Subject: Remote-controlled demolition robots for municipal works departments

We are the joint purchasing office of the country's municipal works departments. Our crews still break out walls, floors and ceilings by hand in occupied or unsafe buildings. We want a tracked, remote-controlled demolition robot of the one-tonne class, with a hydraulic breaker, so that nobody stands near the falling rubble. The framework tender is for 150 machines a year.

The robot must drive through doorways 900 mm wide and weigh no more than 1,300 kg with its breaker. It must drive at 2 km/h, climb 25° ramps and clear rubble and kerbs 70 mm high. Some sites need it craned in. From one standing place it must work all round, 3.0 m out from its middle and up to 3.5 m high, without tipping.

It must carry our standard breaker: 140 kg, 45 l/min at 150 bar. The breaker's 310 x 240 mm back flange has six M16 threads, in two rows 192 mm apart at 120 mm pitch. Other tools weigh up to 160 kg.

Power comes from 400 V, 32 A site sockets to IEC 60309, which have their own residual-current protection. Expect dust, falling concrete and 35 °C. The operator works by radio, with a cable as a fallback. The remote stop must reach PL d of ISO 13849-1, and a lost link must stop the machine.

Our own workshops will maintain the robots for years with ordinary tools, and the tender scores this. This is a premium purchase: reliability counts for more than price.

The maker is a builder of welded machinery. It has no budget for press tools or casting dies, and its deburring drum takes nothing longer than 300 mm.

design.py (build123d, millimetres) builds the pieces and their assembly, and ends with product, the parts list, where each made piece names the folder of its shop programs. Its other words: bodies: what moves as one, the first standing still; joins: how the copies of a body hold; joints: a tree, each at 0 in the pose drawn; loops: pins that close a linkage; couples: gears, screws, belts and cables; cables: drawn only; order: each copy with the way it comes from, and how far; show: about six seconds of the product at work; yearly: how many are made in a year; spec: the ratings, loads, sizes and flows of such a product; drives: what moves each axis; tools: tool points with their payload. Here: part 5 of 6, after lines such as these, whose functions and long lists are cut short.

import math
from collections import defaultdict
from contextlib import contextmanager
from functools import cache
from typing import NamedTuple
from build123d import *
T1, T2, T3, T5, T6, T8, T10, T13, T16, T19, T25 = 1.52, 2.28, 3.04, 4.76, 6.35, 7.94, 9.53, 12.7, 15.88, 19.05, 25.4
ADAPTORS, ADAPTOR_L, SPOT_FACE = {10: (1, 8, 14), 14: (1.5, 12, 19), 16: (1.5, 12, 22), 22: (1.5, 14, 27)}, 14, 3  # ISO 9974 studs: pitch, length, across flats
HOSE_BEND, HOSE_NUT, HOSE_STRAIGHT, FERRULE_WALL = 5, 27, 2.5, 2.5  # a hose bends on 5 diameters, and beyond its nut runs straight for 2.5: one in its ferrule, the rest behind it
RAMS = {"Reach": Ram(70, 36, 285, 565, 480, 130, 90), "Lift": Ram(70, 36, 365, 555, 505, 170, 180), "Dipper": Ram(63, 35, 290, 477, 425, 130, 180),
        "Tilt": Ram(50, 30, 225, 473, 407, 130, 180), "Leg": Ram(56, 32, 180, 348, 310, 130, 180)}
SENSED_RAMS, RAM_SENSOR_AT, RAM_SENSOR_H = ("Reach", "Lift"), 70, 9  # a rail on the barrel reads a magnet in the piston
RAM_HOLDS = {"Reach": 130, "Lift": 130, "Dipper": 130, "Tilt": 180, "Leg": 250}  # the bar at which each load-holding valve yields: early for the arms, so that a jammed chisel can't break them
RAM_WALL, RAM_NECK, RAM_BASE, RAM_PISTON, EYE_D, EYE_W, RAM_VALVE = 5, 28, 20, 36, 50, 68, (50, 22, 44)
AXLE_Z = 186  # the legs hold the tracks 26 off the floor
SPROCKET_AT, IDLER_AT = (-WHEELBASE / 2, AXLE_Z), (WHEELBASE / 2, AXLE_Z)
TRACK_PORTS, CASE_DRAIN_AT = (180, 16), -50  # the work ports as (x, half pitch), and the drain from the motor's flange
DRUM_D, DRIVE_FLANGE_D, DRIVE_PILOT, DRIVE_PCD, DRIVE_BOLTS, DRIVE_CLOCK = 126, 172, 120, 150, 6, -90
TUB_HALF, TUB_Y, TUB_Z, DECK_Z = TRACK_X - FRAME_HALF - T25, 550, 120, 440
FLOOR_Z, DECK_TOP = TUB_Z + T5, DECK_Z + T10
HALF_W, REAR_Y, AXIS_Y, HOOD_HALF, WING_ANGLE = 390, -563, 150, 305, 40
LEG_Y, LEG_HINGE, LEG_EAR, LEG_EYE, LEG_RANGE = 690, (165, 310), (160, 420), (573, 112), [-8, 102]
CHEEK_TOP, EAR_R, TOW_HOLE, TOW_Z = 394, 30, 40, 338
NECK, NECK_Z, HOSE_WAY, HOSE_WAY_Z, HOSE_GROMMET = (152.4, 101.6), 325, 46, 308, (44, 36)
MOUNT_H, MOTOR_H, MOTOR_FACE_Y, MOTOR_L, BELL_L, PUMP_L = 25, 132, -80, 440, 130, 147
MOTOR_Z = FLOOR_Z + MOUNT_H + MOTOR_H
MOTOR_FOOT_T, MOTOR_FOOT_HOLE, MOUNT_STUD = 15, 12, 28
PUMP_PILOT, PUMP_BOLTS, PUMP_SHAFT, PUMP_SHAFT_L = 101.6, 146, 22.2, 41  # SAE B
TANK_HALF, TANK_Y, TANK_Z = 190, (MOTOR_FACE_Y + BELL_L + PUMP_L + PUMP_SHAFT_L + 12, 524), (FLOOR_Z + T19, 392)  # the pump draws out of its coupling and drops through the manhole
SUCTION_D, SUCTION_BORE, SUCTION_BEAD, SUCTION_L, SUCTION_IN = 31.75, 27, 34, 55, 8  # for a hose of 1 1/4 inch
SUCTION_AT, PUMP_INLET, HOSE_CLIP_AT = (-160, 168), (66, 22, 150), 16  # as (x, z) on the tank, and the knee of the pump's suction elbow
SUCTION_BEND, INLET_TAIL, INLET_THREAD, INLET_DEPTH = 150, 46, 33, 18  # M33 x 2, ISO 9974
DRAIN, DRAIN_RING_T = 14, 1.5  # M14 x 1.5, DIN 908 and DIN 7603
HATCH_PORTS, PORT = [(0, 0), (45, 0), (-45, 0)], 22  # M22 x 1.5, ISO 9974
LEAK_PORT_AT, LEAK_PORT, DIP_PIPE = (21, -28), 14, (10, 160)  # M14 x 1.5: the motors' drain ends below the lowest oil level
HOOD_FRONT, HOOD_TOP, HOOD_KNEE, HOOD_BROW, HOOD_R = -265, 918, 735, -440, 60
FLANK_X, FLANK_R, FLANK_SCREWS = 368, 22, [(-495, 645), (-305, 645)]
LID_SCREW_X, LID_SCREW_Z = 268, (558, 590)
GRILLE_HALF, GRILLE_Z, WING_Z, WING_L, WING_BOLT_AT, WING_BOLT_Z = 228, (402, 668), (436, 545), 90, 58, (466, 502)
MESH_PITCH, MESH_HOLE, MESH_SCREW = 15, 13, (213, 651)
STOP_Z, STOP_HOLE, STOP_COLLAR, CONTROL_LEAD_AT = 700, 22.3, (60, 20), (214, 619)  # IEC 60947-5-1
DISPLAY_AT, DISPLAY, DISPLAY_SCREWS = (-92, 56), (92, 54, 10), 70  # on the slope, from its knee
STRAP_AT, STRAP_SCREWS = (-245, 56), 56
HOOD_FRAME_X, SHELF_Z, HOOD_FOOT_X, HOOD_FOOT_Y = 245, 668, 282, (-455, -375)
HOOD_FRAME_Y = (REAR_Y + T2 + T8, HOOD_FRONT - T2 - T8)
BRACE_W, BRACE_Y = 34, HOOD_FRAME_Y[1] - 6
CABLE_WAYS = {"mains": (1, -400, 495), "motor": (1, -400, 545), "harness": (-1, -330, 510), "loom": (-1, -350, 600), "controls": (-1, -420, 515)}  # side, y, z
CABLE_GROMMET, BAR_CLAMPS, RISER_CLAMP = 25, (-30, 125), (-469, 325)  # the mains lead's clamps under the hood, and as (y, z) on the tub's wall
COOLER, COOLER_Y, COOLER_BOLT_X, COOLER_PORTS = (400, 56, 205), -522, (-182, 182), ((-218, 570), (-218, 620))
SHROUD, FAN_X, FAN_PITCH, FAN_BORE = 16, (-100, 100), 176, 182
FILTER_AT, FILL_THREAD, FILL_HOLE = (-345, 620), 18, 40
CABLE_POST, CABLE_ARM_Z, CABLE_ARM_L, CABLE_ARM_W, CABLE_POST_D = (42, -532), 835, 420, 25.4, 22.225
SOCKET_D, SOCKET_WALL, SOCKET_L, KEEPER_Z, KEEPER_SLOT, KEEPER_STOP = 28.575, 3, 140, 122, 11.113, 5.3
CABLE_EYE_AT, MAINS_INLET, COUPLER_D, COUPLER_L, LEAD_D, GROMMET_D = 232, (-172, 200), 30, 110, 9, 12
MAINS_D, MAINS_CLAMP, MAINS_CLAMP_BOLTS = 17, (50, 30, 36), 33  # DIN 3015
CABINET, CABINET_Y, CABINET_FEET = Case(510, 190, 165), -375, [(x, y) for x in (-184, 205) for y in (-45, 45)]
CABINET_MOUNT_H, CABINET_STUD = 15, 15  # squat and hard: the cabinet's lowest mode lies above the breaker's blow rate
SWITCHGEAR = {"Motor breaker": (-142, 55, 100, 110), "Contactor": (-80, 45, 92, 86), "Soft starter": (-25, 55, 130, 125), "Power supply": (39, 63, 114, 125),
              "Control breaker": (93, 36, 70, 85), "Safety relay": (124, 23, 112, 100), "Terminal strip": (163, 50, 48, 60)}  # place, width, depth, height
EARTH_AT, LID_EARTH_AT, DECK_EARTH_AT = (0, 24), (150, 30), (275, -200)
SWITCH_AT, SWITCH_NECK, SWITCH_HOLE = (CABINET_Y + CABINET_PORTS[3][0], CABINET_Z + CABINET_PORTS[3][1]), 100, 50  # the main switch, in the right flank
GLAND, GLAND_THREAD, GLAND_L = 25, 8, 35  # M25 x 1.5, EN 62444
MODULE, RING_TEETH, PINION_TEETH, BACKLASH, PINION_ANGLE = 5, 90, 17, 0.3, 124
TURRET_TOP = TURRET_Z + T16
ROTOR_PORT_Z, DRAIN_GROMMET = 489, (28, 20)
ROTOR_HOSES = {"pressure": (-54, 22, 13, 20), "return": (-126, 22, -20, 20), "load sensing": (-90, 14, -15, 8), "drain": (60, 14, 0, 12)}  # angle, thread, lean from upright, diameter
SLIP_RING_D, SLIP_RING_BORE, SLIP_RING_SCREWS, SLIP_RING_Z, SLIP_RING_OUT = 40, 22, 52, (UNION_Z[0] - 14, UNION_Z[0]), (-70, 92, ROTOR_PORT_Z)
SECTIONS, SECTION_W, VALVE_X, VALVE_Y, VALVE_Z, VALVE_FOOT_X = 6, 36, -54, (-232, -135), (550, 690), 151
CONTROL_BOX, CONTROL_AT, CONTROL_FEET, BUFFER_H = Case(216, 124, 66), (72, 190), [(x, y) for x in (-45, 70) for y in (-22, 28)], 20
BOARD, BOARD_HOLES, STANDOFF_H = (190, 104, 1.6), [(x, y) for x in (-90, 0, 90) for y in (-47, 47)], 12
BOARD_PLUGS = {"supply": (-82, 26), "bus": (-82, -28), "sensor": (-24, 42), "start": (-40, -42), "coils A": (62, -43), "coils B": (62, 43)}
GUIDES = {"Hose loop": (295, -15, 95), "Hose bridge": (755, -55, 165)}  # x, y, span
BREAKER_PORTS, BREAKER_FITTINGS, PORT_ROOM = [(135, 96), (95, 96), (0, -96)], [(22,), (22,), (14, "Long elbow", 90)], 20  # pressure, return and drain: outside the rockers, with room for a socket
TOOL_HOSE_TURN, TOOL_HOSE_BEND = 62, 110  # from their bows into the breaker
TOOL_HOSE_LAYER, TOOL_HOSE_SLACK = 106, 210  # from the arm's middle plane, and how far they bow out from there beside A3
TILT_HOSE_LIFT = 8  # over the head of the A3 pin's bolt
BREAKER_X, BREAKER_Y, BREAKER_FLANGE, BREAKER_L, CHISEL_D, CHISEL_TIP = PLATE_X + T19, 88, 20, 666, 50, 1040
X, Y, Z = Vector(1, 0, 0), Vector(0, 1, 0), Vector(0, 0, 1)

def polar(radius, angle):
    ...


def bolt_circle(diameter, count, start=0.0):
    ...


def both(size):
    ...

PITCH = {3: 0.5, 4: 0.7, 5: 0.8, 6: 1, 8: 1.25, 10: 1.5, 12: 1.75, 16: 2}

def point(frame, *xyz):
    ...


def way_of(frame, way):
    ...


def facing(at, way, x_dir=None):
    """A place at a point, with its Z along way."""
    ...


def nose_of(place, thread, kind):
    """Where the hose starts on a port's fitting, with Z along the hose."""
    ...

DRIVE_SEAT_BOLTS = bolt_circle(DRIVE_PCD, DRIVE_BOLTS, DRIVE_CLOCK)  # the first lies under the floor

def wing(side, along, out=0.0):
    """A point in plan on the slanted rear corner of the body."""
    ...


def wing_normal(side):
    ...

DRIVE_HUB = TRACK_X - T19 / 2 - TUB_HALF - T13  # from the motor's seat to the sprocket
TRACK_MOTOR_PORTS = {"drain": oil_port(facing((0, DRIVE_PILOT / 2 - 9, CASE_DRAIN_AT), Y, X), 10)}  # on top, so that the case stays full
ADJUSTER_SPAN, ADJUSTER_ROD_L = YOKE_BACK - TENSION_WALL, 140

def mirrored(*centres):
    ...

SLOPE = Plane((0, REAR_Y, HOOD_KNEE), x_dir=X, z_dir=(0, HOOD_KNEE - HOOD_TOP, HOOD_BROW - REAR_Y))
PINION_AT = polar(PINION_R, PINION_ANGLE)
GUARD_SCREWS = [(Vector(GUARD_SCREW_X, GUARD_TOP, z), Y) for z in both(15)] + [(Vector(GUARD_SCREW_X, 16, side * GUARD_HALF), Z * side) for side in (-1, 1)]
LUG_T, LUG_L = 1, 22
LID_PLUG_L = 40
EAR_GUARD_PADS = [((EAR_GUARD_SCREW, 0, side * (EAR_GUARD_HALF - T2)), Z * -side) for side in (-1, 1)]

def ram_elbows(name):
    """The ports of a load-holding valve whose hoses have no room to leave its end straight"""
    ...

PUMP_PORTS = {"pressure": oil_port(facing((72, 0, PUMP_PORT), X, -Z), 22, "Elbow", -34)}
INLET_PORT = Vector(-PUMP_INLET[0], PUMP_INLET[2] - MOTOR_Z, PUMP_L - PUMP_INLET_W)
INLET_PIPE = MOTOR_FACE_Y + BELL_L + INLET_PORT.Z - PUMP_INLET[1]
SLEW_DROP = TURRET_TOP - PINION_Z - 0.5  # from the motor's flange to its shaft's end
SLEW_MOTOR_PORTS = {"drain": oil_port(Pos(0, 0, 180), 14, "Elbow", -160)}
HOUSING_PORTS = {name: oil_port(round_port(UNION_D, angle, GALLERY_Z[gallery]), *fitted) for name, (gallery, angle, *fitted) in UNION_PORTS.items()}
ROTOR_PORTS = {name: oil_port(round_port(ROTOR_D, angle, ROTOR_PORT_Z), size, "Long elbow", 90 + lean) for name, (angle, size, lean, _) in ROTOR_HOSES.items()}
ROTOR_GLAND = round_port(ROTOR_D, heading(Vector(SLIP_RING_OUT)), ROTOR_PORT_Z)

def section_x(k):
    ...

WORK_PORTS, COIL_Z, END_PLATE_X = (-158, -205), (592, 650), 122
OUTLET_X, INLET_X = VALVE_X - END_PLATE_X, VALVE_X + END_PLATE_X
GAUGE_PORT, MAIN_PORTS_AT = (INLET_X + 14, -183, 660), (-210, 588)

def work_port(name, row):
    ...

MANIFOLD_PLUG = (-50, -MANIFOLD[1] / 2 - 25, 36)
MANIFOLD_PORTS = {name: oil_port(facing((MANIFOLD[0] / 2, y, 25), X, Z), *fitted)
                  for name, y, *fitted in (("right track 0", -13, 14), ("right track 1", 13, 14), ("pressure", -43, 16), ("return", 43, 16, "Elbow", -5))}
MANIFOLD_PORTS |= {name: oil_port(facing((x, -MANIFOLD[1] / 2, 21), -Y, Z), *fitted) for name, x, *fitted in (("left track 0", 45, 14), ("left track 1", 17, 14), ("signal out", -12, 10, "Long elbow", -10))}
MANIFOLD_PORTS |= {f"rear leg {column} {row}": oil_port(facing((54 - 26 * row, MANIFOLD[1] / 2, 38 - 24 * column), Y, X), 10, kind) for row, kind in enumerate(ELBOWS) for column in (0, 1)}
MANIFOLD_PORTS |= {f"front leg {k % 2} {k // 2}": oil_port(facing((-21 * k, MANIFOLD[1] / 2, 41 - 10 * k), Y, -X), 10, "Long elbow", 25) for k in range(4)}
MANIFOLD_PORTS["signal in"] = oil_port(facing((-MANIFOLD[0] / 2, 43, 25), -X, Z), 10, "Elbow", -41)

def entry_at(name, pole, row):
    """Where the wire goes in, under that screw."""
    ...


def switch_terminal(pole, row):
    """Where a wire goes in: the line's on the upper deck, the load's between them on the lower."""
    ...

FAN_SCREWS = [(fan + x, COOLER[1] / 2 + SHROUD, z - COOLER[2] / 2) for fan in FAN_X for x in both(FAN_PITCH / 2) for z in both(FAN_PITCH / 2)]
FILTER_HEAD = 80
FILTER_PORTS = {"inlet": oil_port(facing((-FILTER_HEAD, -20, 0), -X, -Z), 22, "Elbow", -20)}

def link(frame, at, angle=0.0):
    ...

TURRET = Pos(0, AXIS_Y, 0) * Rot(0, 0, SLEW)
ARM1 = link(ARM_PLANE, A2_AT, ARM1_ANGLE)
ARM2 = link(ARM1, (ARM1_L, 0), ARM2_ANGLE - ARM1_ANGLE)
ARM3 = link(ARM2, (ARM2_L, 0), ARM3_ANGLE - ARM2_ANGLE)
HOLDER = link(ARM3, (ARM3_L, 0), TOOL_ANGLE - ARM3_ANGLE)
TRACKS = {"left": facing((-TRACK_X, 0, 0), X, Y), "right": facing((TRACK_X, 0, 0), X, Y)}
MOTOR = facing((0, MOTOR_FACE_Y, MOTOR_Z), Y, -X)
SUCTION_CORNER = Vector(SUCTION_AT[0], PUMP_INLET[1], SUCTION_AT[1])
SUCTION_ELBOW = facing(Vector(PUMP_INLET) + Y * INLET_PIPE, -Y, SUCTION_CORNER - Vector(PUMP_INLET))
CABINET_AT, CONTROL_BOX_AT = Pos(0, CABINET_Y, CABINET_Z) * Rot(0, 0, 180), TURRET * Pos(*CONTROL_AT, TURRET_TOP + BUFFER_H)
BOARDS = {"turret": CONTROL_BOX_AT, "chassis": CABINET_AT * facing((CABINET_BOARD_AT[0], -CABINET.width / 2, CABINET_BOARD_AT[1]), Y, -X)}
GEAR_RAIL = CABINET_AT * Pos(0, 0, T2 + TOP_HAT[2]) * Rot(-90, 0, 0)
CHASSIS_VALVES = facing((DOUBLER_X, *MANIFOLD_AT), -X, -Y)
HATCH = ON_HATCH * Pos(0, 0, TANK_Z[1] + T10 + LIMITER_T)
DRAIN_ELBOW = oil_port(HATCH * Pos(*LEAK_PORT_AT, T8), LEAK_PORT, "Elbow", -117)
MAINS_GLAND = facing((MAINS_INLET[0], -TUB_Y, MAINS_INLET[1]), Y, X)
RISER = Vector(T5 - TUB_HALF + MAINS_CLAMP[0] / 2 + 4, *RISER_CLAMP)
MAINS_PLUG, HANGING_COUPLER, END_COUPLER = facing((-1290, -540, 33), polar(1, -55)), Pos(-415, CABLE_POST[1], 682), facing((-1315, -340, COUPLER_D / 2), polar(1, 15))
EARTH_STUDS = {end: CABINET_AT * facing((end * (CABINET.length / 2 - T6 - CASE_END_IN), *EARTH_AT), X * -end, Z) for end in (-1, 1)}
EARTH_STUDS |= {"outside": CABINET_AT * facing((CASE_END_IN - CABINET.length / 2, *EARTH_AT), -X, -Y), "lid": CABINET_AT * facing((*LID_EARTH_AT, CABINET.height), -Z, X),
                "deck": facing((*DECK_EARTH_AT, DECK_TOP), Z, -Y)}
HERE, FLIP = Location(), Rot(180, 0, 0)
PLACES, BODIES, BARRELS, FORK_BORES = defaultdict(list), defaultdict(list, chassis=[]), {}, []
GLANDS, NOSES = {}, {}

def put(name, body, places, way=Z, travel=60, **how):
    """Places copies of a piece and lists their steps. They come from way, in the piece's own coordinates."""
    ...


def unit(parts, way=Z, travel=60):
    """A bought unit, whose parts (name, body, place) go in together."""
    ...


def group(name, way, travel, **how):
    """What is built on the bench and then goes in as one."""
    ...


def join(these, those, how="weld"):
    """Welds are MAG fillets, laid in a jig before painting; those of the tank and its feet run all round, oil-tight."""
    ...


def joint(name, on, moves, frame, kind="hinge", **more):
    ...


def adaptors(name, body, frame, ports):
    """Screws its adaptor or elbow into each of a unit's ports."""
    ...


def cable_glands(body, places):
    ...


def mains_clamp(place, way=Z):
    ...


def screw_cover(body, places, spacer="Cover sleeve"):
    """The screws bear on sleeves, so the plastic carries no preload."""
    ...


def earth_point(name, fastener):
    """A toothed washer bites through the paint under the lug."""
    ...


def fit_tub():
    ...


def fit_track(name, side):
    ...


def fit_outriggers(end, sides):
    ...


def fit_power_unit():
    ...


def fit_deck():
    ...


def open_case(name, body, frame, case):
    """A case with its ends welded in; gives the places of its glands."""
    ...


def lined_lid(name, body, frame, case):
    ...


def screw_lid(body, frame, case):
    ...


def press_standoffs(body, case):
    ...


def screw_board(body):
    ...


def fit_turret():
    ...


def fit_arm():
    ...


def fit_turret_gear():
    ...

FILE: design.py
def fit_hood():
    cooler, socket = Pos(0, COOLER_Y, SHELF_Z - T5), Pos(*CABLE_POST, SHELF_Z + T10)
    fans = {f"{side} fan": cooler * facing((x, COOLER[1] / 2 + SHROUD, -COOLER[2] / 2), Y, X) for side, x in zip(TRACKS, FAN_X)}
    with group("hood frame", Z, 300):
        frame = put("Hood frame", "chassis", [HERE])
        join(put("Weld nut", "chassis", [CABINET_AT * Pos(*p, -CABINET_MOUNT_H - T5) * FLIP for p in CABINET_FEET], travel=10), frame)
        join(put("Hood brace", "chassis", [facing(Y * BRACE_Y, -Y, X)], -Z), frame)
        _, y, z = CABLE_WAYS["mains"]
        clamps = Pos(0, y, z - MAINS_CLAMP[2] / 2)
        join(put("Cable bar", "chassis", [clamps * Pos(0, 0, -T8)], -Z), frame)
        for side in (-1, 1):
            join(put("Flank post", "chassis", [facing((side * HOOD_FRAME_X, *p), X * side) for p in FLANK_SCREWS]), frame)
            join(put("Lid lug", "chassis", [facing((side * LID_SCREW_X, y, z), Y * end, X * side) for y, z, end in zip(HOOD_FRAME_Y, LID_SCREW_Z, (-1, 1))]), frame)
        bar = join(put("Socket bar", "chassis", [Pos(0, CABLE_POST[1], SHELF_Z)]), frame)
        join(put("Cable socket", "chassis", [socket]), bar)
        for x in BAR_CLAMPS:
            mains_clamp(clamps * Pos(x, 0) * Rot(0, 0, 90))
        put("Cable grommet", "chassis", [facing((side * HOOD_FRAME_X, y, z), X * side) for side, y, z in CABLE_WAYS.values()], travel=15)
        put("Cabinet mount", "chassis", [CABINET_AT * Pos(*p, -CABINET_MOUNT_H) for p in CABINET_FEET])
        with group("cooler", -Y, 180):
            put("Oil cooler", "chassis", [cooler])
            for name, fan in fans.items():
                unit([("Fan housing", "chassis", fan), ("Fan wheel", name, fan)])
                joint(name, "chassis", name, fan)
            put("Bolt M6x20", "chassis", [cooler * facing(Vector(p) + Y * 10, Y) for p in FAN_SCREWS])
        put("Bolt M8x16", "chassis", [Pos(x, COOLER_Y, SHELF_Z) for x in COOLER_BOLT_X])
        with group("filter", -Z, 220, path=[-Z * 60, Y * 10, -Z * 160]):
            put("Return filter", "chassis", [Pos(HOOD_FRAME_X - T5, *FILTER_AT)])
            adaptors("filter", "chassis", PLACES["Return filter"][0], FILTER_PORTS)
        put("Bolt M8x16", "chassis", [facing((HOOD_FRAME_X, FILTER_AT[0] + y, FILTER_AT[1]), X) for y in both(22)], travel=20)
        put("Fill coupling", "chassis", [facing((HOOD_FRAME_X - T5, *FILTER_AT), X)])
    put("Bolt M8x16", "chassis", [Pos(x, y, DECK_TOP + T5) for x in both(HOOD_FOOT_X) for y in HOOD_FOOT_Y])
    with group("cabinet", Z, 150):
        glands = open_case("Cabinet", "chassis", CABINET_AT, CABINET)
        rail = join(put("Mounting rail", "chassis", [GEAR_RAIL], -Y), ["Cabinet-1"])
        press_standoffs("chassis", "Cabinet")
        screw_board("chassis")
        for name, fastener in ((-1, "Main earth stud"), ("outside", "Earth nut"), (1, "Earth stud")):
            earth_point(name, fastener)
        motor, mains, vent, switch, harness, loom, controls, lid_plug = glands
        cable_glands("chassis", {"motor": motor, "mains": mains, "harness": harness, "loom": loom, "controls": controls})
        put("Blind plug", "chassis", [vent], travel=20)
        put("Lid plug", "chassis", [lid_plug], travel=20)
        unit([("Main switch neck", "chassis", switch), ("Main switch knob", "main switch", switch)], travel=30)
        put("Main switch", "chassis", [switch], -Z)
        for name, (x, *_) in SWITCHGEAR.items():
            join(put(name, "chassis", [GEAR_RAIL * Pos(x, 0)], -Y, 200), rail, "snap")
    joint("main switch", "chassis", "main switch", switch * Pos(0, 0, SWITCH_NECK), range=[0, 90])
    put("Foot nut", "chassis", [CABINET_AT * Pos(*p, T2) for p in CABINET_FEET], travel=200)
    with group("cabinet lid", Z, 60):
        lined_lid("Cabinet", "chassis", CABINET_AT, CABINET)
        earth_point("lid", "Earth stud")
        put("Earth nut", "chassis", [EARTH_STUDS["lid"] * Pos(0, 0, -T2) * FLIP], travel=20)
    screw_lid("chassis", CABINET_AT, CABINET)

    stop, display, strap = facing((0, REAR_Y, STOP_Z), -Y, X), link(SLOPE.location, DISPLAY_AT), link(SLOPE.location, STRAP_AT)
    with group("hood lid", Z, 420):
        put("Hood lid", "chassis", [HERE])
        unit([("Stop button body", "chassis", stop), ("Stop button head", "stop button", stop)])
        put("Stop button nut", "chassis", [stop * Pos(0, 0, -T2)], -Z)
        put("Stop button contacts", "chassis", [stop], -Z)
        put("Display", "chassis", [display])
        put("Lid strap", "chassis", [strap])
        put("Screw M5x10", "chassis", [display * Pos(x, 0, -T2) * FLIP for x in both(DISPLAY_SCREWS / 2)] + [strap * Pos(0, y, -T2) * FLIP for y in both(STRAP_SCREWS / 2)])
    joint("stop button", "chassis", "stop button", stop * Rot(0, 90, 0), "slide", range=[0, 5])
    for y, z, end in zip((REAR_Y, HOOD_FRONT), LID_SCREW_Z, (-1, 1)):
        put("Bolt M8x12", "chassis", [facing((x, y, z), Y * end, X) for x in both(LID_SCREW_X)], travel=18)
    for name, side in (("Left flank", -1), ("Right flank", 1)):
        put(name, "chassis", [HERE], X * side, 120)
        screw_cover("chassis", [facing((side * FLANK_X, *p), X * side) for p in FLANK_SCREWS])
    with group("grille", -Y, 45, path=[(0, -45, 0), (0, 0, 600)]):
        join(put("Grille", "chassis", [HERE]), put("Grille mesh", "chassis", [facing((0, REAR_Y, 0), Y, -X)]))
        for name, y, way in (("Screw M6x16", REAR_Y - T6, -Y), ("Mesh nut", REAR_Y + T1, Y)):
            put(name, "chassis", [facing((x, y, z), way) for x, z in mirrored(MESH_SCREW)], travel=20)
    put("Bolt M10x20", "chassis", [facing((*wing(side, WING_BOLT_AT, T6), z), wing_normal(side)) for side in (-1, 1) for z in WING_BOLT_Z], travel=20)
    put("Grommet", "chassis", [facing((CONTROL_LEAD_AT[0], REAR_Y - T6, CONTROL_LEAD_AT[1]), -Y)], travel=15)

    top = Pos(*CABLE_POST, CABLE_ARM_Z)
    with group("cable arm", Z, 250):
        arm = put("Cable arm", "cable arm", [top * facing((15, 0, 0), -X, Y)])
        join(put("Cable post", "cable arm", [socket * FLIP]), arm)
        join(put("Cable eye", "cable arm", [top * Pos(-CABLE_EYE_AT, 0, CABLE_ARM_W / 2) * Rot(0, 0, 58)]), arm)
    put("Cap screw M6x16", "cable arm", [socket * facing((-CABLE_POST_D / 2, 0, KEEPER_Z), -X)], travel=25)
    joint("cable arm", "chassis", "cable arm", socket, range=[-1, 181])
    put("Mains plug", "chassis", [MAINS_PLUG], -Z)
    put("Lead coupler", "coupler", [HANGING_COUPLER], -X)
    joint("coupler", "chassis", "coupler", HANGING_COUPLER * Pos(0, 0, COUPLER_L / 2) * Rot(0, 90, 0), range=[-20, 20], slack=True)  # dangles on the control lead
    put("Lead coupler", "chassis", [END_COUPLER], -Z)


fit_tub()
fit_track("left", -1)
fit_track("right", 1)
fit_outriggers("rear", ("right", "left"))
fit_outriggers("front", ("left", "right"))
fit_power_unit()
fit_deck()
fit_turret()
fit_arm()
fit_turret_gear()
fit_hood()

# ================================================================ hoses and cables
CABLES = []
COUPLING_STEPS = [(-85, -28, 5), (0, 85, 8), (92, 140, 5)]  # from, to, and how much thicker than the hose


def via(body, frame, *points):
    """Points of a run on one body; each is (x, y, z) or (x, y, z, direction)."""
    return [(body, point(frame, p[:3]), way_of(frame, Vector(p[3])) if len(p) > 3 else None) for p in points]


def fixed(*points):
    return via("chassis", HERE, *points)


def lay(diameter, stops, finish="black rubber"):
    """A hose or cable; where no direction is given, it follows its neighbours."""
    through = []
    for k, (body, at, way) in enumerate(stops):
        if way is None:
            chords = [b[1] - a[1] for a, b in zip(stops[max(k - 1, 0):k + 1], stops[max(k, 1):k + 2])]
            way = sum((chord / chord.length**2 for chord in chords), Vector())
        through.append([body, at, way.normalized()])
    CABLES.append({"d": diameter, "finish": finish, "through": through})


def bends(diameter, stops, stubs=(0, 0)):
    """A run of straights and bends. Each stop between the ends is a corner; an end's direction, at its length, leads to one more. stubs: what stays straight at the ends."""
    (first, start, out), *middle, (last, end, back) = stops
    corners = [(first, start), (first, start + out), *[stop[:2] for stop in middle], (last, end + back), (last, end)]
    legs = [b[1] - a[1] for a, b in zip(corners, corners[1:])]
    tangents = [0, *[math.tan(math.radians(u.get_angle(v)) / 2) for u, v in zip(legs, legs[1:])], 0]
    straights = [stubs[0], *[0] * (len(legs) - 2), stubs[1]]
    room = [(leg.length - straight - 1) / max(a + b, 1e-6) for leg, straight, a, b in zip(legs, straights, tangents, tangents[1:])]
    run = [(first, start, out)]
    for k, (body, corner) in enumerate(corners[1:-1]):
        setback = tangents[k + 1] * min(4 * diameter, room[k], room[k + 1])
        if setback > 0.5:
            run += [(body, corner - legs[k].normalized() * setback, legs[k]), (body, corner + legs[k + 1].normalized() * setback, legs[k + 1])]
    return run + [(last, end, -back)]


def arc(body, corner, before, after, radius):
    """The stops of a bend between two directions, at most 45 degrees apart."""
    u, v = before.normalized(), after.normalized()
    angle = math.radians(u.get_angle(v))
    if angle * radius < 1:
        return [(body, corner, u + v)]
    start, inward, steps = corner - u * (radius * math.tan(angle / 2)), (v - u * u.dot(v)).normalized(), math.ceil(math.degrees(angle) / 45 - 1e-6)
    turns = [angle * k / steps for k in range(steps + 1)]
    return [(body, start + (u * math.sin(a) + inward * (1 - math.cos(a))) * radius, u * math.cos(a) + inward * math.sin(a)) for a in turns]


def hose_bends(diameter, stops, ferrules=(True, True)):
    """A run as in bends, but no bend gives way: each has the hose's full radius, and an end with a ferrule its straight."""
    (first, start, out), *middle, (last, end, back) = stops
    corners = [(first, start + out), *[stop[:2] for stop in middle], (last, end + back)]
    points, run = [start, *[at for _, at in corners], end], [(first, start, out)]
    for (body, corner), before, after in zip(corners, points, points[2:]):
        run += arc(body, corner, corner - before, after - corner, HOSE_BEND * diameter)
    run.append((last, end, -back))
    steps, straight = [(b[1] - a[1]).dot(a[2].normalized()) for a, b in zip(run, run[1:])], HOSE_NUT + HOSE_STRAIGHT * diameter
    assert min(steps) > 0 and steps[0] >= straight * ferrules[0] and steps[-1] >= straight * ferrules[1], "no room for the hose's bends"
    return run


def hose(diameter, stops):
    lay(diameter, hose_bends(diameter, stops))


def pipe(diameter, stops, finish="black rubber", stubs=(0, 0)):
    lay(diameter, bends(diameter, stops, stubs), finish)


def lead(stops, length):
    """An end, with the length of the straight that leaves it."""
    return [(body, at, way.normalized() * length) for body, at, way in stops]


def turret(*points):
    return via("turret", TURRET, *points)


def nose(unit_name, key, length):
    """A hose's end on an adaptor or elbow, with the length of the straight that leaves it."""
    return via(*NOSES[unit_name, key], (0, 0, 0, Z * length))


def port(name, row, length):
    return via("turret", TURRET * work_port(name, row), (0, 0, 0, Z * length))


def ram_port(kind, name, row):
    ram, (_, height, width) = RAMS[kind], RAM_VALVE
    return via(f"{name} barrel", BARRELS[name] * Rot(ram.side, 0, 0), (ram.valve_at, ram.bore / 2 + RAM_WALL + height / 2, (0.5 - row) * width / 2, X))


def bow(name, row, rise, corners, in_loop, drop):
    """Slack under the valve cover, which the arm draws out as it reaches."""
    return hose_bends(12, port(name, row, rise) + turret(*corners, (-28 - in_loop, -85, 950, -Z * drop)), (True, False))[:-1]


def up_the_arm(layer, in_loop, *on_second_arm, lift=0):
    """Up the right side of the first arm, and through the hose loop, in which the hoses slide."""
    return (via("first arm", ARM1, (560, 25 + in_loop, layer + lift, (1, -0.3, 0.02)))
            + via("second arm", ARM2, (110, in_loop + 4, layer + lift), (GUIDES["Hose loop"][0], in_loop, layer, X), *on_second_arm))


def out_of_cover(diameter, stops, drop, in_loop, *on_second_arm):
    """A tool hose: from the valve block round the cover's edge, and in a free bow to the hose loop. At full reach the arm draws the bow straight."""
    (_, at, way), _, *onward = up_the_arm(TOOL_HOSE_LAYER, in_loop, *on_second_arm)
    crest = via("first arm", ARM1, (670, 30 + in_loop, TOOL_HOSE_LAYER + TOOL_HOSE_SLACK, (1, -0.45, 0)))
    return hose_bends(diameter, stops + lead([("turret", at, way)], -drop), (True, False))[:-1] + crest + onward


def turn_off(run, length, stops):
    """From the end of a run along the arm to a cylinder."""
    return run[:-1] + hose_bends(12, lead(run[-1:], length) + stops, (False, True))


def quick_coupling(diameter, start, end):
    """A hose's ferrule and nut before the hose bridge, and beyond it the coupling on which a tool's own hose is plugged."""
    way, straight = Vector(130, end - start), (HOSE_STRAIGHT - 1) * diameter
    stops = lambda *xs: via("second arm", ARM2, *[(GUIDES["Hose bridge"][0] + 15 + x, start + x * way.Y / way.X, 108, way) for x in xs])
    for first, last, over in COUPLING_STEPS:
        lay(diameter + over, stops(first, last), "zinc steel")
    return stops(COUPLING_STEPS[0][0] - straight, COUPLING_STEPS[-1][1] + straight)


def lay_arm_hoses():
    pressure, back = [arc("tool", point(HOLDER, corner, *at), way_of(HOLDER, polar(1, -TOOL_HOSE_TURN)), way_of(HOLDER, X), TOOL_HOSE_BEND) + via("tool", HOLDER, (BREAKER_X - ADAPTOR_L, *at, X))
                      for corner, at in zip((-5, -15), BREAKER_PORTS)]
    lay(20, out_of_cover(20, port("tool", 0, 102), 253, 10, (560, 30, TOOL_HOSE_LAYER)) + quick_coupling(20, 4, -15) + via("second arm", ARM2, (1040, -36, 108))
        + via("third arm", ARM3, (125, 295, 104), (320, 365, 102), (530, 320, 102)) + pressure)
    lay(20, out_of_cover(20, port("tool", 1, 130), 260, -16, (540, -28, TOOL_HOSE_LAYER)) + quick_coupling(20, -51, -58)
        + via("second arm", ARM2, (1040, -66, 108)) + via("third arm", ARM3, (140, 280, 104), (320, 340, 102), (510, 298, 102)) + back)
    lay(14, out_of_cover(14, turret((OUTLET_X, WORK_PORTS[1], VALVE_Z[1], Z * 93), (-77, -289, 908)), 288, -44, (540, -84, TOOL_HOSE_LAYER))
        + quick_coupling(14, -123, -149) + via("second arm", ARM2, (1020, -178, 108))
        + via("third arm", ARM3, (195, 190, 90), (310, 300, 20), (500, 400, -50), (710, 375, -95), (830, 255, -100))
        + via(*NOSES["breaker", 2], (0, 0, 65, -Z), (0, 0, 0, -Z)))  # third line, to the tank
    for row, (rise, corners, drop) in enumerate(((102, [(85, -305, 875), (135, -130, 815)], 66), (123, [(125, -335, 820), (115, -163, 815)], 45))):
        in_loop = 6 - 18 * row
        run = bow("tilt", row, rise, corners, in_loop, drop) + up_the_arm(88, in_loop, (540, -44 - 14 * row, 84), (755, -74 - 14 * row, 84, X), lift=TILT_HOSE_LIFT)
        lay(12, turn_off(run, 130 - 25 * row, nose("tilt", row, 125 - 20 * row)))
    for row, (rise, corners, drop) in enumerate(((125, [(120, -300, 895), (155, -105, 815)], 40), (112, [(130, -260, 840), (185, -150, 840)], 43))):
        in_loop = -30 - 17 * row
        run = bow("dipper", row, rise, corners, in_loop, drop) + up_the_arm(88, in_loop)
        lay(12, turn_off(run, 80 - 40 * row, nose("dipper", row, 145 - 50 * row)))


def lay_turret_hoses():
    slew_motor = lambda row: via("turret", link(TURRET, PINION_AT, PINION_ANGLE), (-56, 34, TURRET_TOP + 110 + 26 * row, Y * 76))
    hose(10, nose("valves", "slew 0", 95) + turret((-285, -175, 615), (-300, 50, 535)) + slew_motor(0))
    hose(10, nose("valves", "slew 1", 136) + turret((-270, -120, 565), (-290, 70, 565)) + slew_motor(1))
    hose(12, port("reach", 0, 135) + turret((-235, -285, 804)) + nose("reach", 0, 196))
    hose(12, port("reach", 1, 215) + turret((-330, -145, 725)) + nose("reach", 1, 130))
    hose(12, nose("valves", "lift 0", 175) + turret((125, -160, 565)) + nose("lift", 0, 125))
    hose(12, nose("valves", "lift 1", 205) + turret((115, -120, 550)) + nose("lift", 1, 105))
    from_rotor = lambda name, length, stops: hose(ROTOR_HOSES[name][-1], nose("rotor", name, length) + stops)
    from_rotor("pressure", 280, nose("valves", "pressure", 301))
    from_rotor("return", 100, turret((5, -105, 760)) + nose("valves", "return", 185))
    from_rotor("load sensing", 61, turret((40, -82, 600), (150, -85, 625), (GAUGE_PORT[0], -165, 640, X * 125)))
    from_rotor("drain", 85, nose("slew motor", "drain", 92))


def lay_chassis_hoses():
    pump, filter_x = MOTOR * Pos(0, 0, BELL_L), HOOD_FRAME_X - T5 - FILTER_HEAD
    stub, tail = fixed((SUCTION_AT[0], TANK_Y[0] + SUCTION_IN - SUCTION_L, SUCTION_AT[1], -Y)), via("chassis", SUCTION_ELBOW, (INLET_TAIL, 0, INLET_PIPE, -X))
    lay(SUCTION_D, stub + arc("chassis", SUCTION_CORNER, -Y, way_of(SUCTION_ELBOW, -X), SUCTION_BEND) + tail)
    hose(20, nose("pump", "pressure", 108) + fixed((-200, -100, 135)) + nose("union", "pump", 208))
    hose(16, nose("union", "feed", 130) + fixed((90, -150, 420)) + nose("manifold", "pressure", 190))
    hose(16, nose("union", "back", 181) + fixed((-150, 50, 430)) + nose("manifold", "return", 75))
    hose(8, nose("union", "signal", 90) + nose("manifold", "signal in", 65))
    hose(8, nose("manifold", "signal out", 55) + via("chassis", pump, (8, -70, 85, -X * 55)))
    cooler = lambda k, length: fixed((COOLER_PORTS[k][0], COOLER_Y + 14, COOLER_PORTS[k][1], Y * length))
    hose(20, nose("union", "filter", 185) + nose("filter", "inlet", 195))
    hose(20, fixed((filter_x, FILTER_AT[0] + 22, FILTER_AT[1], -X * 310)) + cooler(1, 122))
    hose(20, cooler(0, 194) + fixed((-135, -280, 385), (-160, -50, 380)) + via("chassis", HATCH * Pos(*HATCH_PORTS[2], T8), (0, -13, 17, -Y * 102)))
    hose(12, nose("left track motor", "drain", 110) + nose("union", "left drain", 165))
    hose(12, nose("right track motor", "drain", 125) + nose("union", "right drain", 220))
    hose(12, nose("union", "tank", 65) + fixed((-67, 297, 419)) + via("chassis", nose_of(*DRAIN_ELBOW), (0, 0, 0, Z * 67)))
    motor_port = lambda side, row, rise: fixed((side * TRACK_PORTS[0], SPROCKET_AT[0] + (1 - 2 * row) * TRACK_PORTS[1], AXLE_Z + 50, Z * rise))
    hose(12, nose("manifold", "left track 0", 121) + fixed((160, -15, 135), (-105, -65, 140), (-160, -315, 348)) + motor_port(-1, 0, 141))
    hose(12, nose("manifold", "left track 1", 125) + fixed((100, -10, 142), (-123, -59, 164), (-188, -365, 361)) + motor_port(-1, 1, 102))
    for row in (0, 1):
        hose(12, nose("manifold", f"right track {row}", 65) + motor_port(1, row, 128 + 18 * row))
        for column, (side, other) in enumerate(((-1, "right"), (1, "left"))):  # each leg has its own valve and its own pair of hoses
            x, z, k = side * 5.5, HOSE_WAY_Z - 5.5 + 11 * row, 2 * row + column
            for end, y, lane, turn, top in (("rear", -LEG_Y, 170 + 10 * column, -526 - 9 * column, 421 + 11 * row), ("front", LEG_Y, 48 + 12 * k, 534 + 9 * row, 434)):
                start = nose("manifold", f"rear leg {column} {row}", 60 + 26 * row) + fixed((lane, -50, top)) if end == "rear" else nose("manifold", f"front leg {column} {row}", 80)
                run = start + fixed((lane, turn, top), (x, turn, z))
                across = math.copysign(11, y) * (2 * row - 1)
                inlet = min((ram_port("Leg", f"{end} {other} leg", k) for k in (0, 1)), key=lambda stops: abs(stops[0][1].Y - y - across))
                layer, high = y + across + math.copysign(11, y) * column, TOW_Z + 34
                loop = [(x, layer, z), (side * 128, layer, 283 - 5 * row), (side * 128, layer, high), (-side * 95, layer, high)]  # round the tow hole; it rolls in as the leg folds
                hose(8, run + fixed(*loop, (-side * 150, y + across, 366)) + lead(inlet, -55))


def terminal(name, pole, row, lane):
    """A wire's end in a module; it runs straight out to a lane, so far from the rail."""
    return via("chassis", PLACES[name][0], (*entry_at(name, pole, row), Z * (row * (lane - SWITCHGEAR[name][3] / 2))))


def front(name, x, z, length):
    """A control terminal on a module's face."""
    return via("chassis", PLACES[name][0], (x, -SWITCHGEAR[name][2], z, -Y * length))


def board_plug(body, name, rise):
    return via(body, BOARDS[body], (*BOARD_PLUGS[name], STANDOFF_H + BOARD[2], Z * rise))


def gland(body, name, across=(0, 0), outside=0, inside=0):
    """A cable's end at a gland's inner mouth, leading outside or inside."""
    return via(body, GLANDS[name], (*across, -GLAND_THREAD, Z * (outside or -inside)))


def to_cabinet(name, reach, across=(0, 0), inside=50):
    """Through a grommet in the hood frame's leg, and round to the cabinet's gland of that name."""
    side, y, z = CABLE_WAYS[name]
    (_, mouth, _), = end = gland("chassis", name, across, outside=reach)
    return fixed(*[(x, y + side * across[0], z - across[1]) for x in (side * (HOOD_FRAME_X - inside), mouth.X + side * reach)]) + end


def lay_leads():
    top = Pos(*CABLE_POST, CABLE_ARM_Z + CABLE_ARM_W / 2)
    lay(MAINS_D, via("chassis", MAINS_PLUG, (0, 0, 0, Z)) + fixed((-1140, -700, 8.5, (0.8, -0.6, 0)), (-900, -820, 8.5), (-660, -820, 8.5), (-490, -745, 8.5, (1, 0.8, 0)), (-375, -668, 60), (-240, -678, 146))
        + via("chassis", MAINS_GLAND, (0, 0, -T13 - MAINS_CLAMP[1] - 3, Z), (0, 0, -GLAND_THREAD, Z)), "dark grey plastic")
    lay(LEAD_D, fixed((CONTROL_LEAD_AT[0], REAR_Y - T6, CONTROL_LEAD_AT[1], -Y), (174, -616, 666), (100, -577, 795), (35, -535, 872))
        + via("cable arm", top, (-110, 0, 8, -X), (-CABLE_EYE_AT, 0, 6, -X), (-390, 0, 8, -X)) + via("chassis", HANGING_COUPLER, (0, 0, 110, -Z))
        + via("coupler", HANGING_COUPLER, (0, 0, COUPLER_L / 2, -Z)), "#d9a520 plastic")
    lay(LEAD_D, via("coupler", HANGING_COUPLER, (0, 0, -COUPLER_L / 2, -Z))
        + fixed((-425, -470, 400), (-425, -300, 130), (-470, -135, 4.5, (-0.6, 0.8, 0)), (-690, -130, 4.5), (-970, -245, 4.5, (-1, -0.3, 0))) + via("chassis", END_COUPLER, (0, 0, COUPLER_L / 2, -Z)), "#d9a520 plastic")


def cabinet(*points):
    return via("chassis", CABINET_AT, *points)


def along_wall(start, end, z):
    """From one wire's end to another, at a height of its own."""
    corners = [point(CABINET_AT.inverse(), at + way) for _, at, way in start + end]
    return start + cabinet(*[(p.X, p.Y, z) for p in corners]) + end


def lay_power_wiring():
    _, y, z = CABLE_WAYS["mains"]
    pipe(MAINS_D, gland("chassis", "inlet", outside=RISER.Y + TUB_Y + GLAND_THREAD) + fixed(tuple(RISER - Z * 50), tuple(RISER + Z * 40), (-95, y, z)) + to_cabinet("mains", 90),
         "dark grey plastic", (GLAND_L, GLAND_L))
    pipe(MAINS_D, via("chassis", MOTOR, (-20, 172, -285, Y * (CABLE_WAYS["motor"][2] - MOTOR_Z - 172))) + to_cabinet("motor", 90, inside=140), stubs=(0, GLAND_L))
    switch = lambda pole, row, length: via("chassis", PLACES["Main switch"][0], (*switch_terminal(pole, row), -Z * length))
    for pole, colour in enumerate(("brown plastic", "black plastic", "grey plastic")):
        core, inward, outward = tuple(polar(4, 180 - 90 * pole))[:2], 90 - 5.5 * pole, 79 + 5.5 * pole
        pipe(5, gland("chassis", "mains", core, inside=56 - 7 * pole) + switch(pole, 1, 28 - 4 * pole), colour)
        pipe(5, switch(pole, -1, 16.5 + 4.5 * pole) + cabinet((-181 + 4.5 * pole, inward, 70 + 13 * pole)) + terminal("Motor breaker", 2 - pole, 1, inward), colour)
        pipe(5, terminal("Motor breaker", 2 - pole, -1, outward) + terminal("Contactor", pole, -1, outward), colour)
        pipe(5, terminal("Contactor", pole, 1, inward) + terminal("Soft starter", 2 - pole, 1, inward), colour)
        pipe(5, terminal("Soft starter", 2 - pole, -1, inward) + cabinet((-188 + 6 * pole, -inward, 148 - 5 * pole)) + gland("chassis", "motor", core, inside=56 + 6 * pole), colour)
    earth = lambda end, length: via("chassis", EARTH_STUDS[end], (LUG_L, 0, LUG_T + 3.6, X * length))
    for name in ("mains", "motor"):
        pipe(5, gland("chassis", name, (0, -4), inside=27) + earth(-1, 15), "green plastic")
    pipe(3, terminal("Power supply", 0, 1, 86) + cabinet((225, 86, 98), (225, 0, 98)) + earth(1, 25), "green plastic")
    pipe(5, earth("outside", 40) + fixed((DECK_EARTH_AT[0], -284, 698), (DECK_EARTH_AT[0], -284, 500)) + earth("deck", 33), "green plastic")
    pipe(3, earth(1, 25) + cabinet((215, 25, 90), (215, 30, 160)) + earth("lid", 16), "green plastic")
    pipe(3, gland("chassis", "motor", inside=14) + cabinet((-215, 12, 152)) + front("Soft starter", -12, 8, 13))  # thermistors
    for pole in (0, 1):
        pipe(3, along_wall(terminal("Motor breaker", pole, -1, 67), terminal("Control breaker", 2 - 2 * pole, -1, 67), 20 + 5 * pole))
        pipe(3, terminal("Control breaker", 2 * pole, 1, 74 + 4 * pole) + terminal("Power supply", 2 - pole, 1, 74 + 4 * pole))

def lay_control_wiring():
    supply, bus, stops = range(3)
    strip = lambda group, row, lane: terminal("Terminal strip", group, row, lane)
    wire = lambda *runs: pipe(3, sum(runs, []), "blue plastic")
    for pole in (0, 1):
        wire(terminal("Power supply", 1 - pole, -1, 73 + 3 * pole), cabinet((135, -68 - 3 * pole, 66)), strip(supply, -1, 60 + 4 * pole))
        wire(strip(stops, 1, 62 + 4 * pole), terminal("Safety relay", 2 - pole, 1, 62 + 4 * pole))  # the two stop channels
        wire(terminal("Safety relay", pole, -1, 62), cabinet((117 + 7 * pole, -62, 146 + 4 * pole), (-72 - 16 * pole, -62, 146 + 4 * pole)), front("Contactor", 8 - 16 * pole, -14, 20))  # its coil
    wire(strip(supply, -1, 56), terminal("Safety relay", 2, -1, 62))  # 24 V in, and the coils' supply out
    wire(strip(bus, -1, 50), board_plug("chassis", "supply", 18))
    wire(board_plug("chassis", "start", 22), cabinet((196, -8, 100), (150, -8, 153)), front("Soft starter", 12, -8, 13))  # 24 V and run
    wire(board_plug("chassis", "start", 26), cabinet((200, 14, 100), (150, 18, 146)), front("Contactor", 8, 14, 44))  # reset, through the mirror contact
    wire(front("Contactor", -8, 14, 20), cabinet((-88, 66, 140), (117, 66, 140)), terminal("Safety relay", 0, 1, 66))
    wire(via("chassis", PLACES["Lid plug"][0], (0, 0, -GLAND_THREAD, -Z * 20)), strip(stops, 1, 52))
    wire(gland("chassis", "harness", inside=160), cabinet((92, -56, 75)), board_plug("chassis", "coils A", 24))
    wire(gland("chassis", "harness", inside=60), board_plug("chassis", "coils B", 24))
    wire(gland("chassis", "loom", (3, 4), inside=30), board_plug("chassis", "sensor", 24))
    for group in (supply, bus, stops):
        wire(gland("chassis", "loom", (0, -3.5), inside=16), cabinet((190, 56, 90)), strip(group, 1, 56))
        wire(gland("chassis", "controls", inside=24), strip(group, 1, 48))

    def thread(diameter, name, across, outer, finish="black rubber"):
        pipe(diameter, outer + to_cabinet(name, 80 + across[1], across), finish, (0, GLAND_L))

    thread(LEAD_D, "controls", (0, 0), fixed((CONTROL_LEAD_AT[0], REAR_Y - T6, CONTROL_LEAD_AT[1], Y * 40), (214, -470, 645), (214, -405, 645), (-195, -405, 645)), "#d9a520 plastic")
    thread(12, "harness", (0, 0), via("chassis", CHASSIS_VALVES, (*MANIFOLD_PLUG, -Y * 42)) + fixed((148, -296, 198), (148, -296, 340), (112, -296, 400), (112, -296, 510), (-150, -296, 510)))
    thread(9, "loom", (0, -3.5), via("chassis", PLACES["Slip ring stator"][0], (*tuple(polar(SLIP_RING_D / 2, 150))[:2], SLIP_RING_Z[0] + 6, polar(80, 150))) + fixed((-86, AXIS_Y + 50, 432), (-86, -325, 432), (-86, -325, 603)))
    thread(4, "loom", (3, 4), via("chassis", PLACES["Level switch"][0], (0, -9, 17, -Y * 40)) + fixed((-100, 220, 432), (-100, -338, 432), (-100, -338, 596)))
    for k, fan in enumerate(PLACES["Fan housing"]):
        thread(4, "loom", (-1 - 4 * k, 5 - 2 * k), via("chassis", fan, (0, 0, 60, Z * (40 + 6 * k))))
    lid_plug = lambda x: via("chassis", PLACES["Lid plug"][0], (x, 0, LID_PLUG_L, Z * 24))  # pulled before the hood's lid is lifted
    pipe(5, via("chassis", PLACES["Stop button contacts"][0], (0, 0, -47, -Z * 22)) + fixed((-316, -494, STOP_Z)) + lid_plug(-2.5))
    pipe(4, via("chassis", PLACES["Display"][0], (0, 0, 0, -Z * 28)) + fixed((-316, -505, 765)) + lid_plug(2.5))


def lay_turret_wiring():
    supply, harness = "supply", "coils"
    rings = DECK_TOP + SLIP_RING_Z[0] + 53
    pipe(9, gland("turret", supply, outside=80) + turret((*SLIP_RING_OUT[:2], 590), SLIP_RING_OUT, (0, 0, ROTOR_PORT_Z), (0, 0, rings, Z * (ROTOR_PORT_Z - rings - 28))), stubs=(GLAND_L, 0))
    trunk_y, trunk_z = VALVE_Y[0] - 66, 648
    forks = [(section_x(k) + 26, trunk_y, trunk_z) for k in range(SECTIONS)]
    pipe(12, gland("turret", harness, (0, -2), outside=85) + turret((228, 60, 545), (228, -70, 545), (232, -190, 585), (*forks[-1], X * 42)), stubs=(GLAND_L, 0))
    for k, fork in enumerate(forks):  # the harness sheds two leads at each section
        for z in COIL_Z:
            lay(4, turret((*fork, -X), (section_x(k), VALVE_Y[0] - 38, z + 23, Y)))
        if k:
            lay(4 + k, turret((*fork, -X), (*forks[k - 1], -X)))
    pipe(4, gland("turret", harness, (0, 6), outside=60) + turret((216, 60, 548), (216, -70, 548), (216, -170, 610)) + via("turret", PLACES["Pressure sensor"][0], (0, 0, 54, Z * 40)), stubs=(GLAND_L, 0))
    pad = lambda name, rise: board_plug("turret", name, rise)
    pipe(4, gland("turret", supply, inside=12) + pad("supply", 25))
    for kind, across, slack in zip(SENSED_RAMS, both(5.5), (((-80, 104, 740), (-80, 112, 620)), ((60, 104, 700), (-60, 116, 700), (-60, 116, 584), (-80, 130, 584)))):
        outlet = via(f"{kind.lower()} barrel", BARRELS[kind.lower()], (RAM_SENSOR_AT + 40, 0, -RAMS[kind].bore / 2 - RAM_WALL - RAM_SENSOR_H, -Z * 55))
        pipe(4, outlet + turret(*slack) + gland("turret", supply, (0, -across), outside=55), stubs=(0, GLAND_L))
    pipe(3, gland("turret", supply, (0, 5.5), inside=40) + via("turret", CONTROL_BOX_AT, (-57, -4, 44), (-82, -4, 44)) + pad("bus", 30))
    for plug in ("coils A", "coils B", "sensor"):
        pipe(4, gland("turret", harness, inside=14) + pad(plug, 32))
    receiver = lambda y: via("turret", CONTROL_BOX_AT, (0, y, CONTROL_BOX.height + T2, -Z * 18))
    pipe(4, pad("bus", 34) + receiver(-2.5))
    pipe(4, gland("turret", supply, (0, 3), inside=30) + receiver(2.5))  # both stop channels, past the board


lay_arm_hoses()
lay_turret_hoses()
lay_chassis_hoses()
lay_leads()
lay_power_wiring()
lay_control_wiring()
lay_turret_wiring()

# ================================================================ the list of pieces
S355, S235, DC01, CRMO, BRONZE = "structural steel S355", "mild steel S235", "steel DC01", "alloy steel 42CrMo4", "phosphor bronze"
YELLOW, GREY, DARK, BLACK, ZINC = "#f0b410 paint", "#8d939e paint", "#3b3d40 paint", "black paint", "zinc steel"
MADE = [
    (S355, YELLOW, ["Leg side", "Leg back", "Leg tip", "Leg boss", "Eye boss", "Main boss", "Main hub", "Turret plate", "Turret lug", "First arm side", "First arm back",
                    "First arm belly", "Second arm side", "Second arm back", "Second arm belly", "Third arm side", "Third arm back", "Third arm belly", "Rocker", "Bridge bar"]),
    (S355, GREY, ["Bracket flange", "Bracket neck", "Bracket cheek", "Inner cheek", "Bracket tie", "Deck", "Ring seat"]),
    (S355, "#6b625a paint", ["Track frame", "Frame pad", "Roller hanger", "Upper slide", "Lower slide", "Tension wall", "Yoke arm", "Yoke back"]),
    (S355, DARK, ["Tub", "Nose plate", "Tail plate", "Belly plate", "Belly cover", "Wall doubler", "Clamp shelf", "Deck rail", "Drive ring", "Idler", "Idler hub", "Link hub", "Push link",
                  "Holder lug", "Holder plate", "Leg sole"]),
    (S235, GREY, ["Skirt", "Ear guard", "Grille", "Deck post", "Deck lid", "Cabinet", "Cabinet end", "Cabinet lid", "Control box", "Control box end", "Control box lid"]),
    (S235, DARK, ["Tank shell", "Tank front", "Tank back", "Tank baffle", "Tank top", "Tank foot", "Drain boss", "Sight boss", "Suction stub", "Tank hatch", "Hood frame", "Hood brace", "Cable bar",
                  "Flank post", "Lid lug", "Socket bar", "Cable socket", "Cable post", "Cable arm", "Cable eye", "Rod guard"]),
    (S235, YELLOW, ["Cover tab", "Gear guard", "Notch lid", "Hose loop", "Hose bridge"]),
    (S235, ZINC, ["Pinion washer"]),
    (DC01, YELLOW, ["Hood lid"]),
    (DC01, GREY, ["Grille mesh"]),
    ("ABS", "#f0b410 plastic", ["Deck cover", "Valve cover", "Control cover", "Left flank", "Right flank"]),
    (CRMO, "steel", ["Main pin", "Link pin", "Wheel axle", "Ear pin", "Slew pinion"]),
    ("steel C45", "blackened steel", ["Main cap", "Link cap", "Roller"]),
    ("wear steel 450 HB", BLACK, ["Sprocket"]),
    (BRONZE, "bronze", ["Main bush", "Link bush"]),
    ("acetal (POM)", "black plastic", ["Guard slider"]),
    ("rubber NBR", "black rubber", ["Hatch gasket", "Receiver gasket", "Hose boot"]),
    ("foam", "black rubber", ["Cabinet gasket", "Control box gasket"]),
    ("FR4", "green plastic", ["Valve driver board"]),
]


def threads(size, starts, way, depth, pitch=None, male=False):
    return [{"male": male, "d": size, "pitch": pitch or PITCH[size], "from": Vector(p), "to": Vector(p) + way * depth} for p in starts]


def stud(size, depth, pitch):
    return threads(size, [(0, 0, 0)], -Z, depth, pitch, True)


def port_threads(ports):
    return [thread for place, size, _ in ports.values() for thread in threads(size, [place.position], way_of(place, -Z), ADAPTORS[size][1] + 1, ADAPTORS[size][0])]


def bought(name, material, finish, grams, tapped=()):
    return {"bought": name, "material": material, "finish": finish, "grams": grams, **({"threads": tapped} if tapped else {})}


def ram_pieces(kind, barrel_grams, rod_grams, finish=BLACK):
    ram = RAMS[kind]
    name = f"hydraulic cylinder {ram.bore}/{ram.rod} x {ram.stroke}, greased bushed eyes for 30 mm pins, {max(180, RAM_HOLDS[kind])} bar, load-holding valve set to {RAM_HOLDS[kind]} bar" + ", stroke sensor on the barrel, CAN, 24 V" * (kind in SENSED_RAMS)
    rod_pad = [thread for at, way in GUARD_SCREWS for thread in threads(8, [at - way * T3], -way, 15)] if kind == "Tilt" else ()
    barrel_pad = [thread for pad, way in EAR_GUARD_PADS for thread in threads(6, [pad], way, 12)] if kind == "Leg" else []
    return {f"{kind} cylinder": bought(name, "steel", finish, barrel_grams, barrel_pad + port_threads(ram_elbows(kind))), f"{kind} rod": bought(name, "steel, hard chromed", "chrome", rod_grams, rod_pad)}


TRACK_MOTOR = "hydraulic wheel motor 250 cm3, 180 bar, with spring brake, counterbalance valve and drain port for case and brake"
MAIN_MOTOR = "induction motor 132M B35, 15 kW, 2930 rpm, 400 V 28 A, with thermistors"
PUMP = "axial piston pump 18 cm3, load sensing, power limited, 180 bar, cut-off at 175 bar, case drained to its inlet, SAE B"
SLEW_RING = "four-point ball slewing bearing 270 x 460 x 50, sealed, outer gear module 5, 90 teeth"
SLEW_MOTOR = "hydraulic orbital motor 160 cm3, SAE A, splined shaft 1 1/4 inch 14 teeth, with spring brake, crossover relief valves and drain port for case and brake"
UNION = "hydraulic rotary union, 4 passages: pressure, return, load sensing and drain"
WHEEL_BEARING = "deep groove ball bearing 6206-2RS, 30 x 62 x 16"
ADJUSTER = "track adjuster: grease cylinder, stroke 75, with encased recoil spring, preloaded to 9 kN"
SLIP_RING = "capsule slip ring, 12 contacts of 24 V 5 A, IP65"
HAMMER = "hydraulic breaker, 140 kg, 25 to 45 l/min, 150 bar, with 50 mm moil point"
HOSE_CLIP = "worm drive hose clip DIN 3017, 32 to 50"
FAN = "axial fan 180 mm, 24 V 100 W"
MAIN_SWITCH = "rotary main switch, 3 poles, 400 V 40 A, IP65, with extension and padlockable knob"
STOP = "emergency stop switch, 22 mm, red mushroom in a collar, IP67, two NC contacts"
BOUGHT = {
    **ram_pieces("Reach", 8400, 5700), **ram_pieces("Lift", 6900, 5100), **ram_pieces("Dipper", 6000, 4300), **ram_pieces("Tilt", 5600, 3500), **ram_pieces("Leg", 3900, 2900, GREY),
    "Rubber track": bought("rubber track belt 180 x 60 x 42, steel cord, tread 20 high", "rubber", "black rubber", 32000),
    "Track motor": bought(TRACK_MOTOR, "cast iron", DARK, 12500, threads(10, DRIVE_SEAT_BOLTS, Z, 16) + port_threads(TRACK_MOTOR_PORTS)),
    "Track motor hub": bought(TRACK_MOTOR, "cast iron", DARK, 10500, threads(10, [(*p, DRIVE_HUB) for p in bolt_circle(DRIVE_PCD, DRIVE_BOLTS)], -Z, 16)),
    "Track adjuster": bought(ADJUSTER, "steel", DARK, 5200, threads(12, [(0, 0, 0)], Z, 20)),
    "Adjuster rod": bought(ADJUSTER, "steel, hard chromed", "chrome", 760, threads(12, [Z * ADJUSTER_SPAN], -Z, 20)),
    "Motor": bought(MAIN_MOTOR, "aluminium", "#46607a paint", 60000),
    "Motor rotor": bought(MAIN_MOTOR, "steel", "steel", 22000),
    "Coupling": bought("jaw coupling 38 / 22.2, keyed", "aluminium", "aluminium", 900),
    "Bell housing": bought("bell housing 300, IEC FF265 to SAE B", "aluminium", "aluminium", 3800, threads(12, mirrored((PUMP_BOLTS / 2, 0, BELL_L)), -Z, 18)),
    "Pump": bought(PUMP, "cast iron", BLACK, 11500, threads(INLET_THREAD, [INLET_PORT], Z, INLET_DEPTH + 1, 2) + port_threads(PUMP_PORTS)),
    "Pump rotor": bought(PUMP, "steel", "steel", 1800),
    "Suction elbow": bought("hydraulic suction elbow M33x2 on a long nipple, with sealing ring and 1 1/4 inch beaded tail", "steel", ZINC, 530, stud(INLET_THREAD, INLET_DEPTH, 2)),
    "Motor mount": bought("rubber mount 50 x 25, M10 stud and socket", "rubber", "black rubber", 150, threads(10, [(0, 0, MOUNT_H)], Z, MOUNT_STUD, male=True) + threads(10, [(0, 0, 0)], Z, 12)),
    "Box mount": bought("rubber mount 20 x 20, M6 stud and socket", "rubber", "black rubber", 18, threads(6, [(0, 0, BUFFER_H)], Z, 9, male=True) + threads(6, [(0, 0, 0)], Z, 9)),
    "Breather": bought("tank filler and breather M22x1.5, with sealing ring", "pa6", "black plastic", 60, stud(PORT, 12, 1.5)),
    "Drain plug": bought("screw plug DIN908 M14x1.5, steel, hexagon socket 6", S235, ZINC, 18, threads(DRAIN, [(0, 0, -2.25)], -Z, 9.75, 1.5, True)),
    "Drain ring": bought("flat sealing ring DIN 7603 14 x 18 x 1.5, copper, for M14", "copper", "copper", 1.3),
    "Bonded seal": bought("bonded seal M6, 6.7 x 11 x 1, nitrile, 400 bar", ZINC, ZINC, 0.4),
    "Gasket limiter": {"bought": "ISO7089 M6"},
    "Level switch": bought("oil level switch and temperature sensor M22x1.5, with sealing ring, 0.5 to 4.5 V", "brass", "brass", 150, stud(PORT, 12, 1.5)),
    "Return elbow": bought("banjo elbow M22x1.5, with sealing ring and diffuser pipe", "steel", ZINC, 300, stud(PORT, 12, 1.5)),
    "Drain elbow": bought("banjo elbow M14x1.5, with sealing ring and dip pipe", "steel", ZINC, 120, stud(LEAK_PORT, ADAPTORS[LEAK_PORT][1], 1.5)),
    "Union housing": bought(UNION, "cast iron", BLACK, 5800, threads(5, mirrored((SLIP_RING_SCREWS / 2, 0, SLIP_RING_Z[1])), Z, 7.9) + port_threads(HOUSING_PORTS)),
    "Union rotor": bought(UNION, "steel", "steel", 3700, threads(GLAND, [ROTOR_GLAND.position], way_of(ROTOR_GLAND, -Z), GLAND_THREAD + 2, 1.5) + port_threads(ROTOR_PORTS)),
    "Dog bush": bought("rubber bush 12 x 22 x 19", "rubber", "black rubber", 6),
    "Slip ring stator": bought(SLIP_RING, "aluminium", "aluminium", 40),
    "Slip ring rotor": bought(SLIP_RING, "brass", "brass", 60),
    "Slew gear ring": bought(SLEW_RING, "steel", "steel", 18500),
    "Slew inner ring": bought(SLEW_RING, "steel", "steel", 12300),
    "Slew motor": bought(SLEW_MOTOR, "cast iron", BLACK, 8000, port_threads(SLEW_MOTOR_PORTS)),
    "Slew motor shaft": bought(SLEW_MOTOR, "steel", "steel", 1800, threads(8, [(0, 0, -SLEW_DROP)], Z, 20)),
    "Chassis valves": bought("proportional valve manifold, 6 sections, load sensing, 25 l/min each, 24 V 0.8 A coils", "aluminium", "aluminium", 7000, port_threads(MANIFOLD_PORTS)),
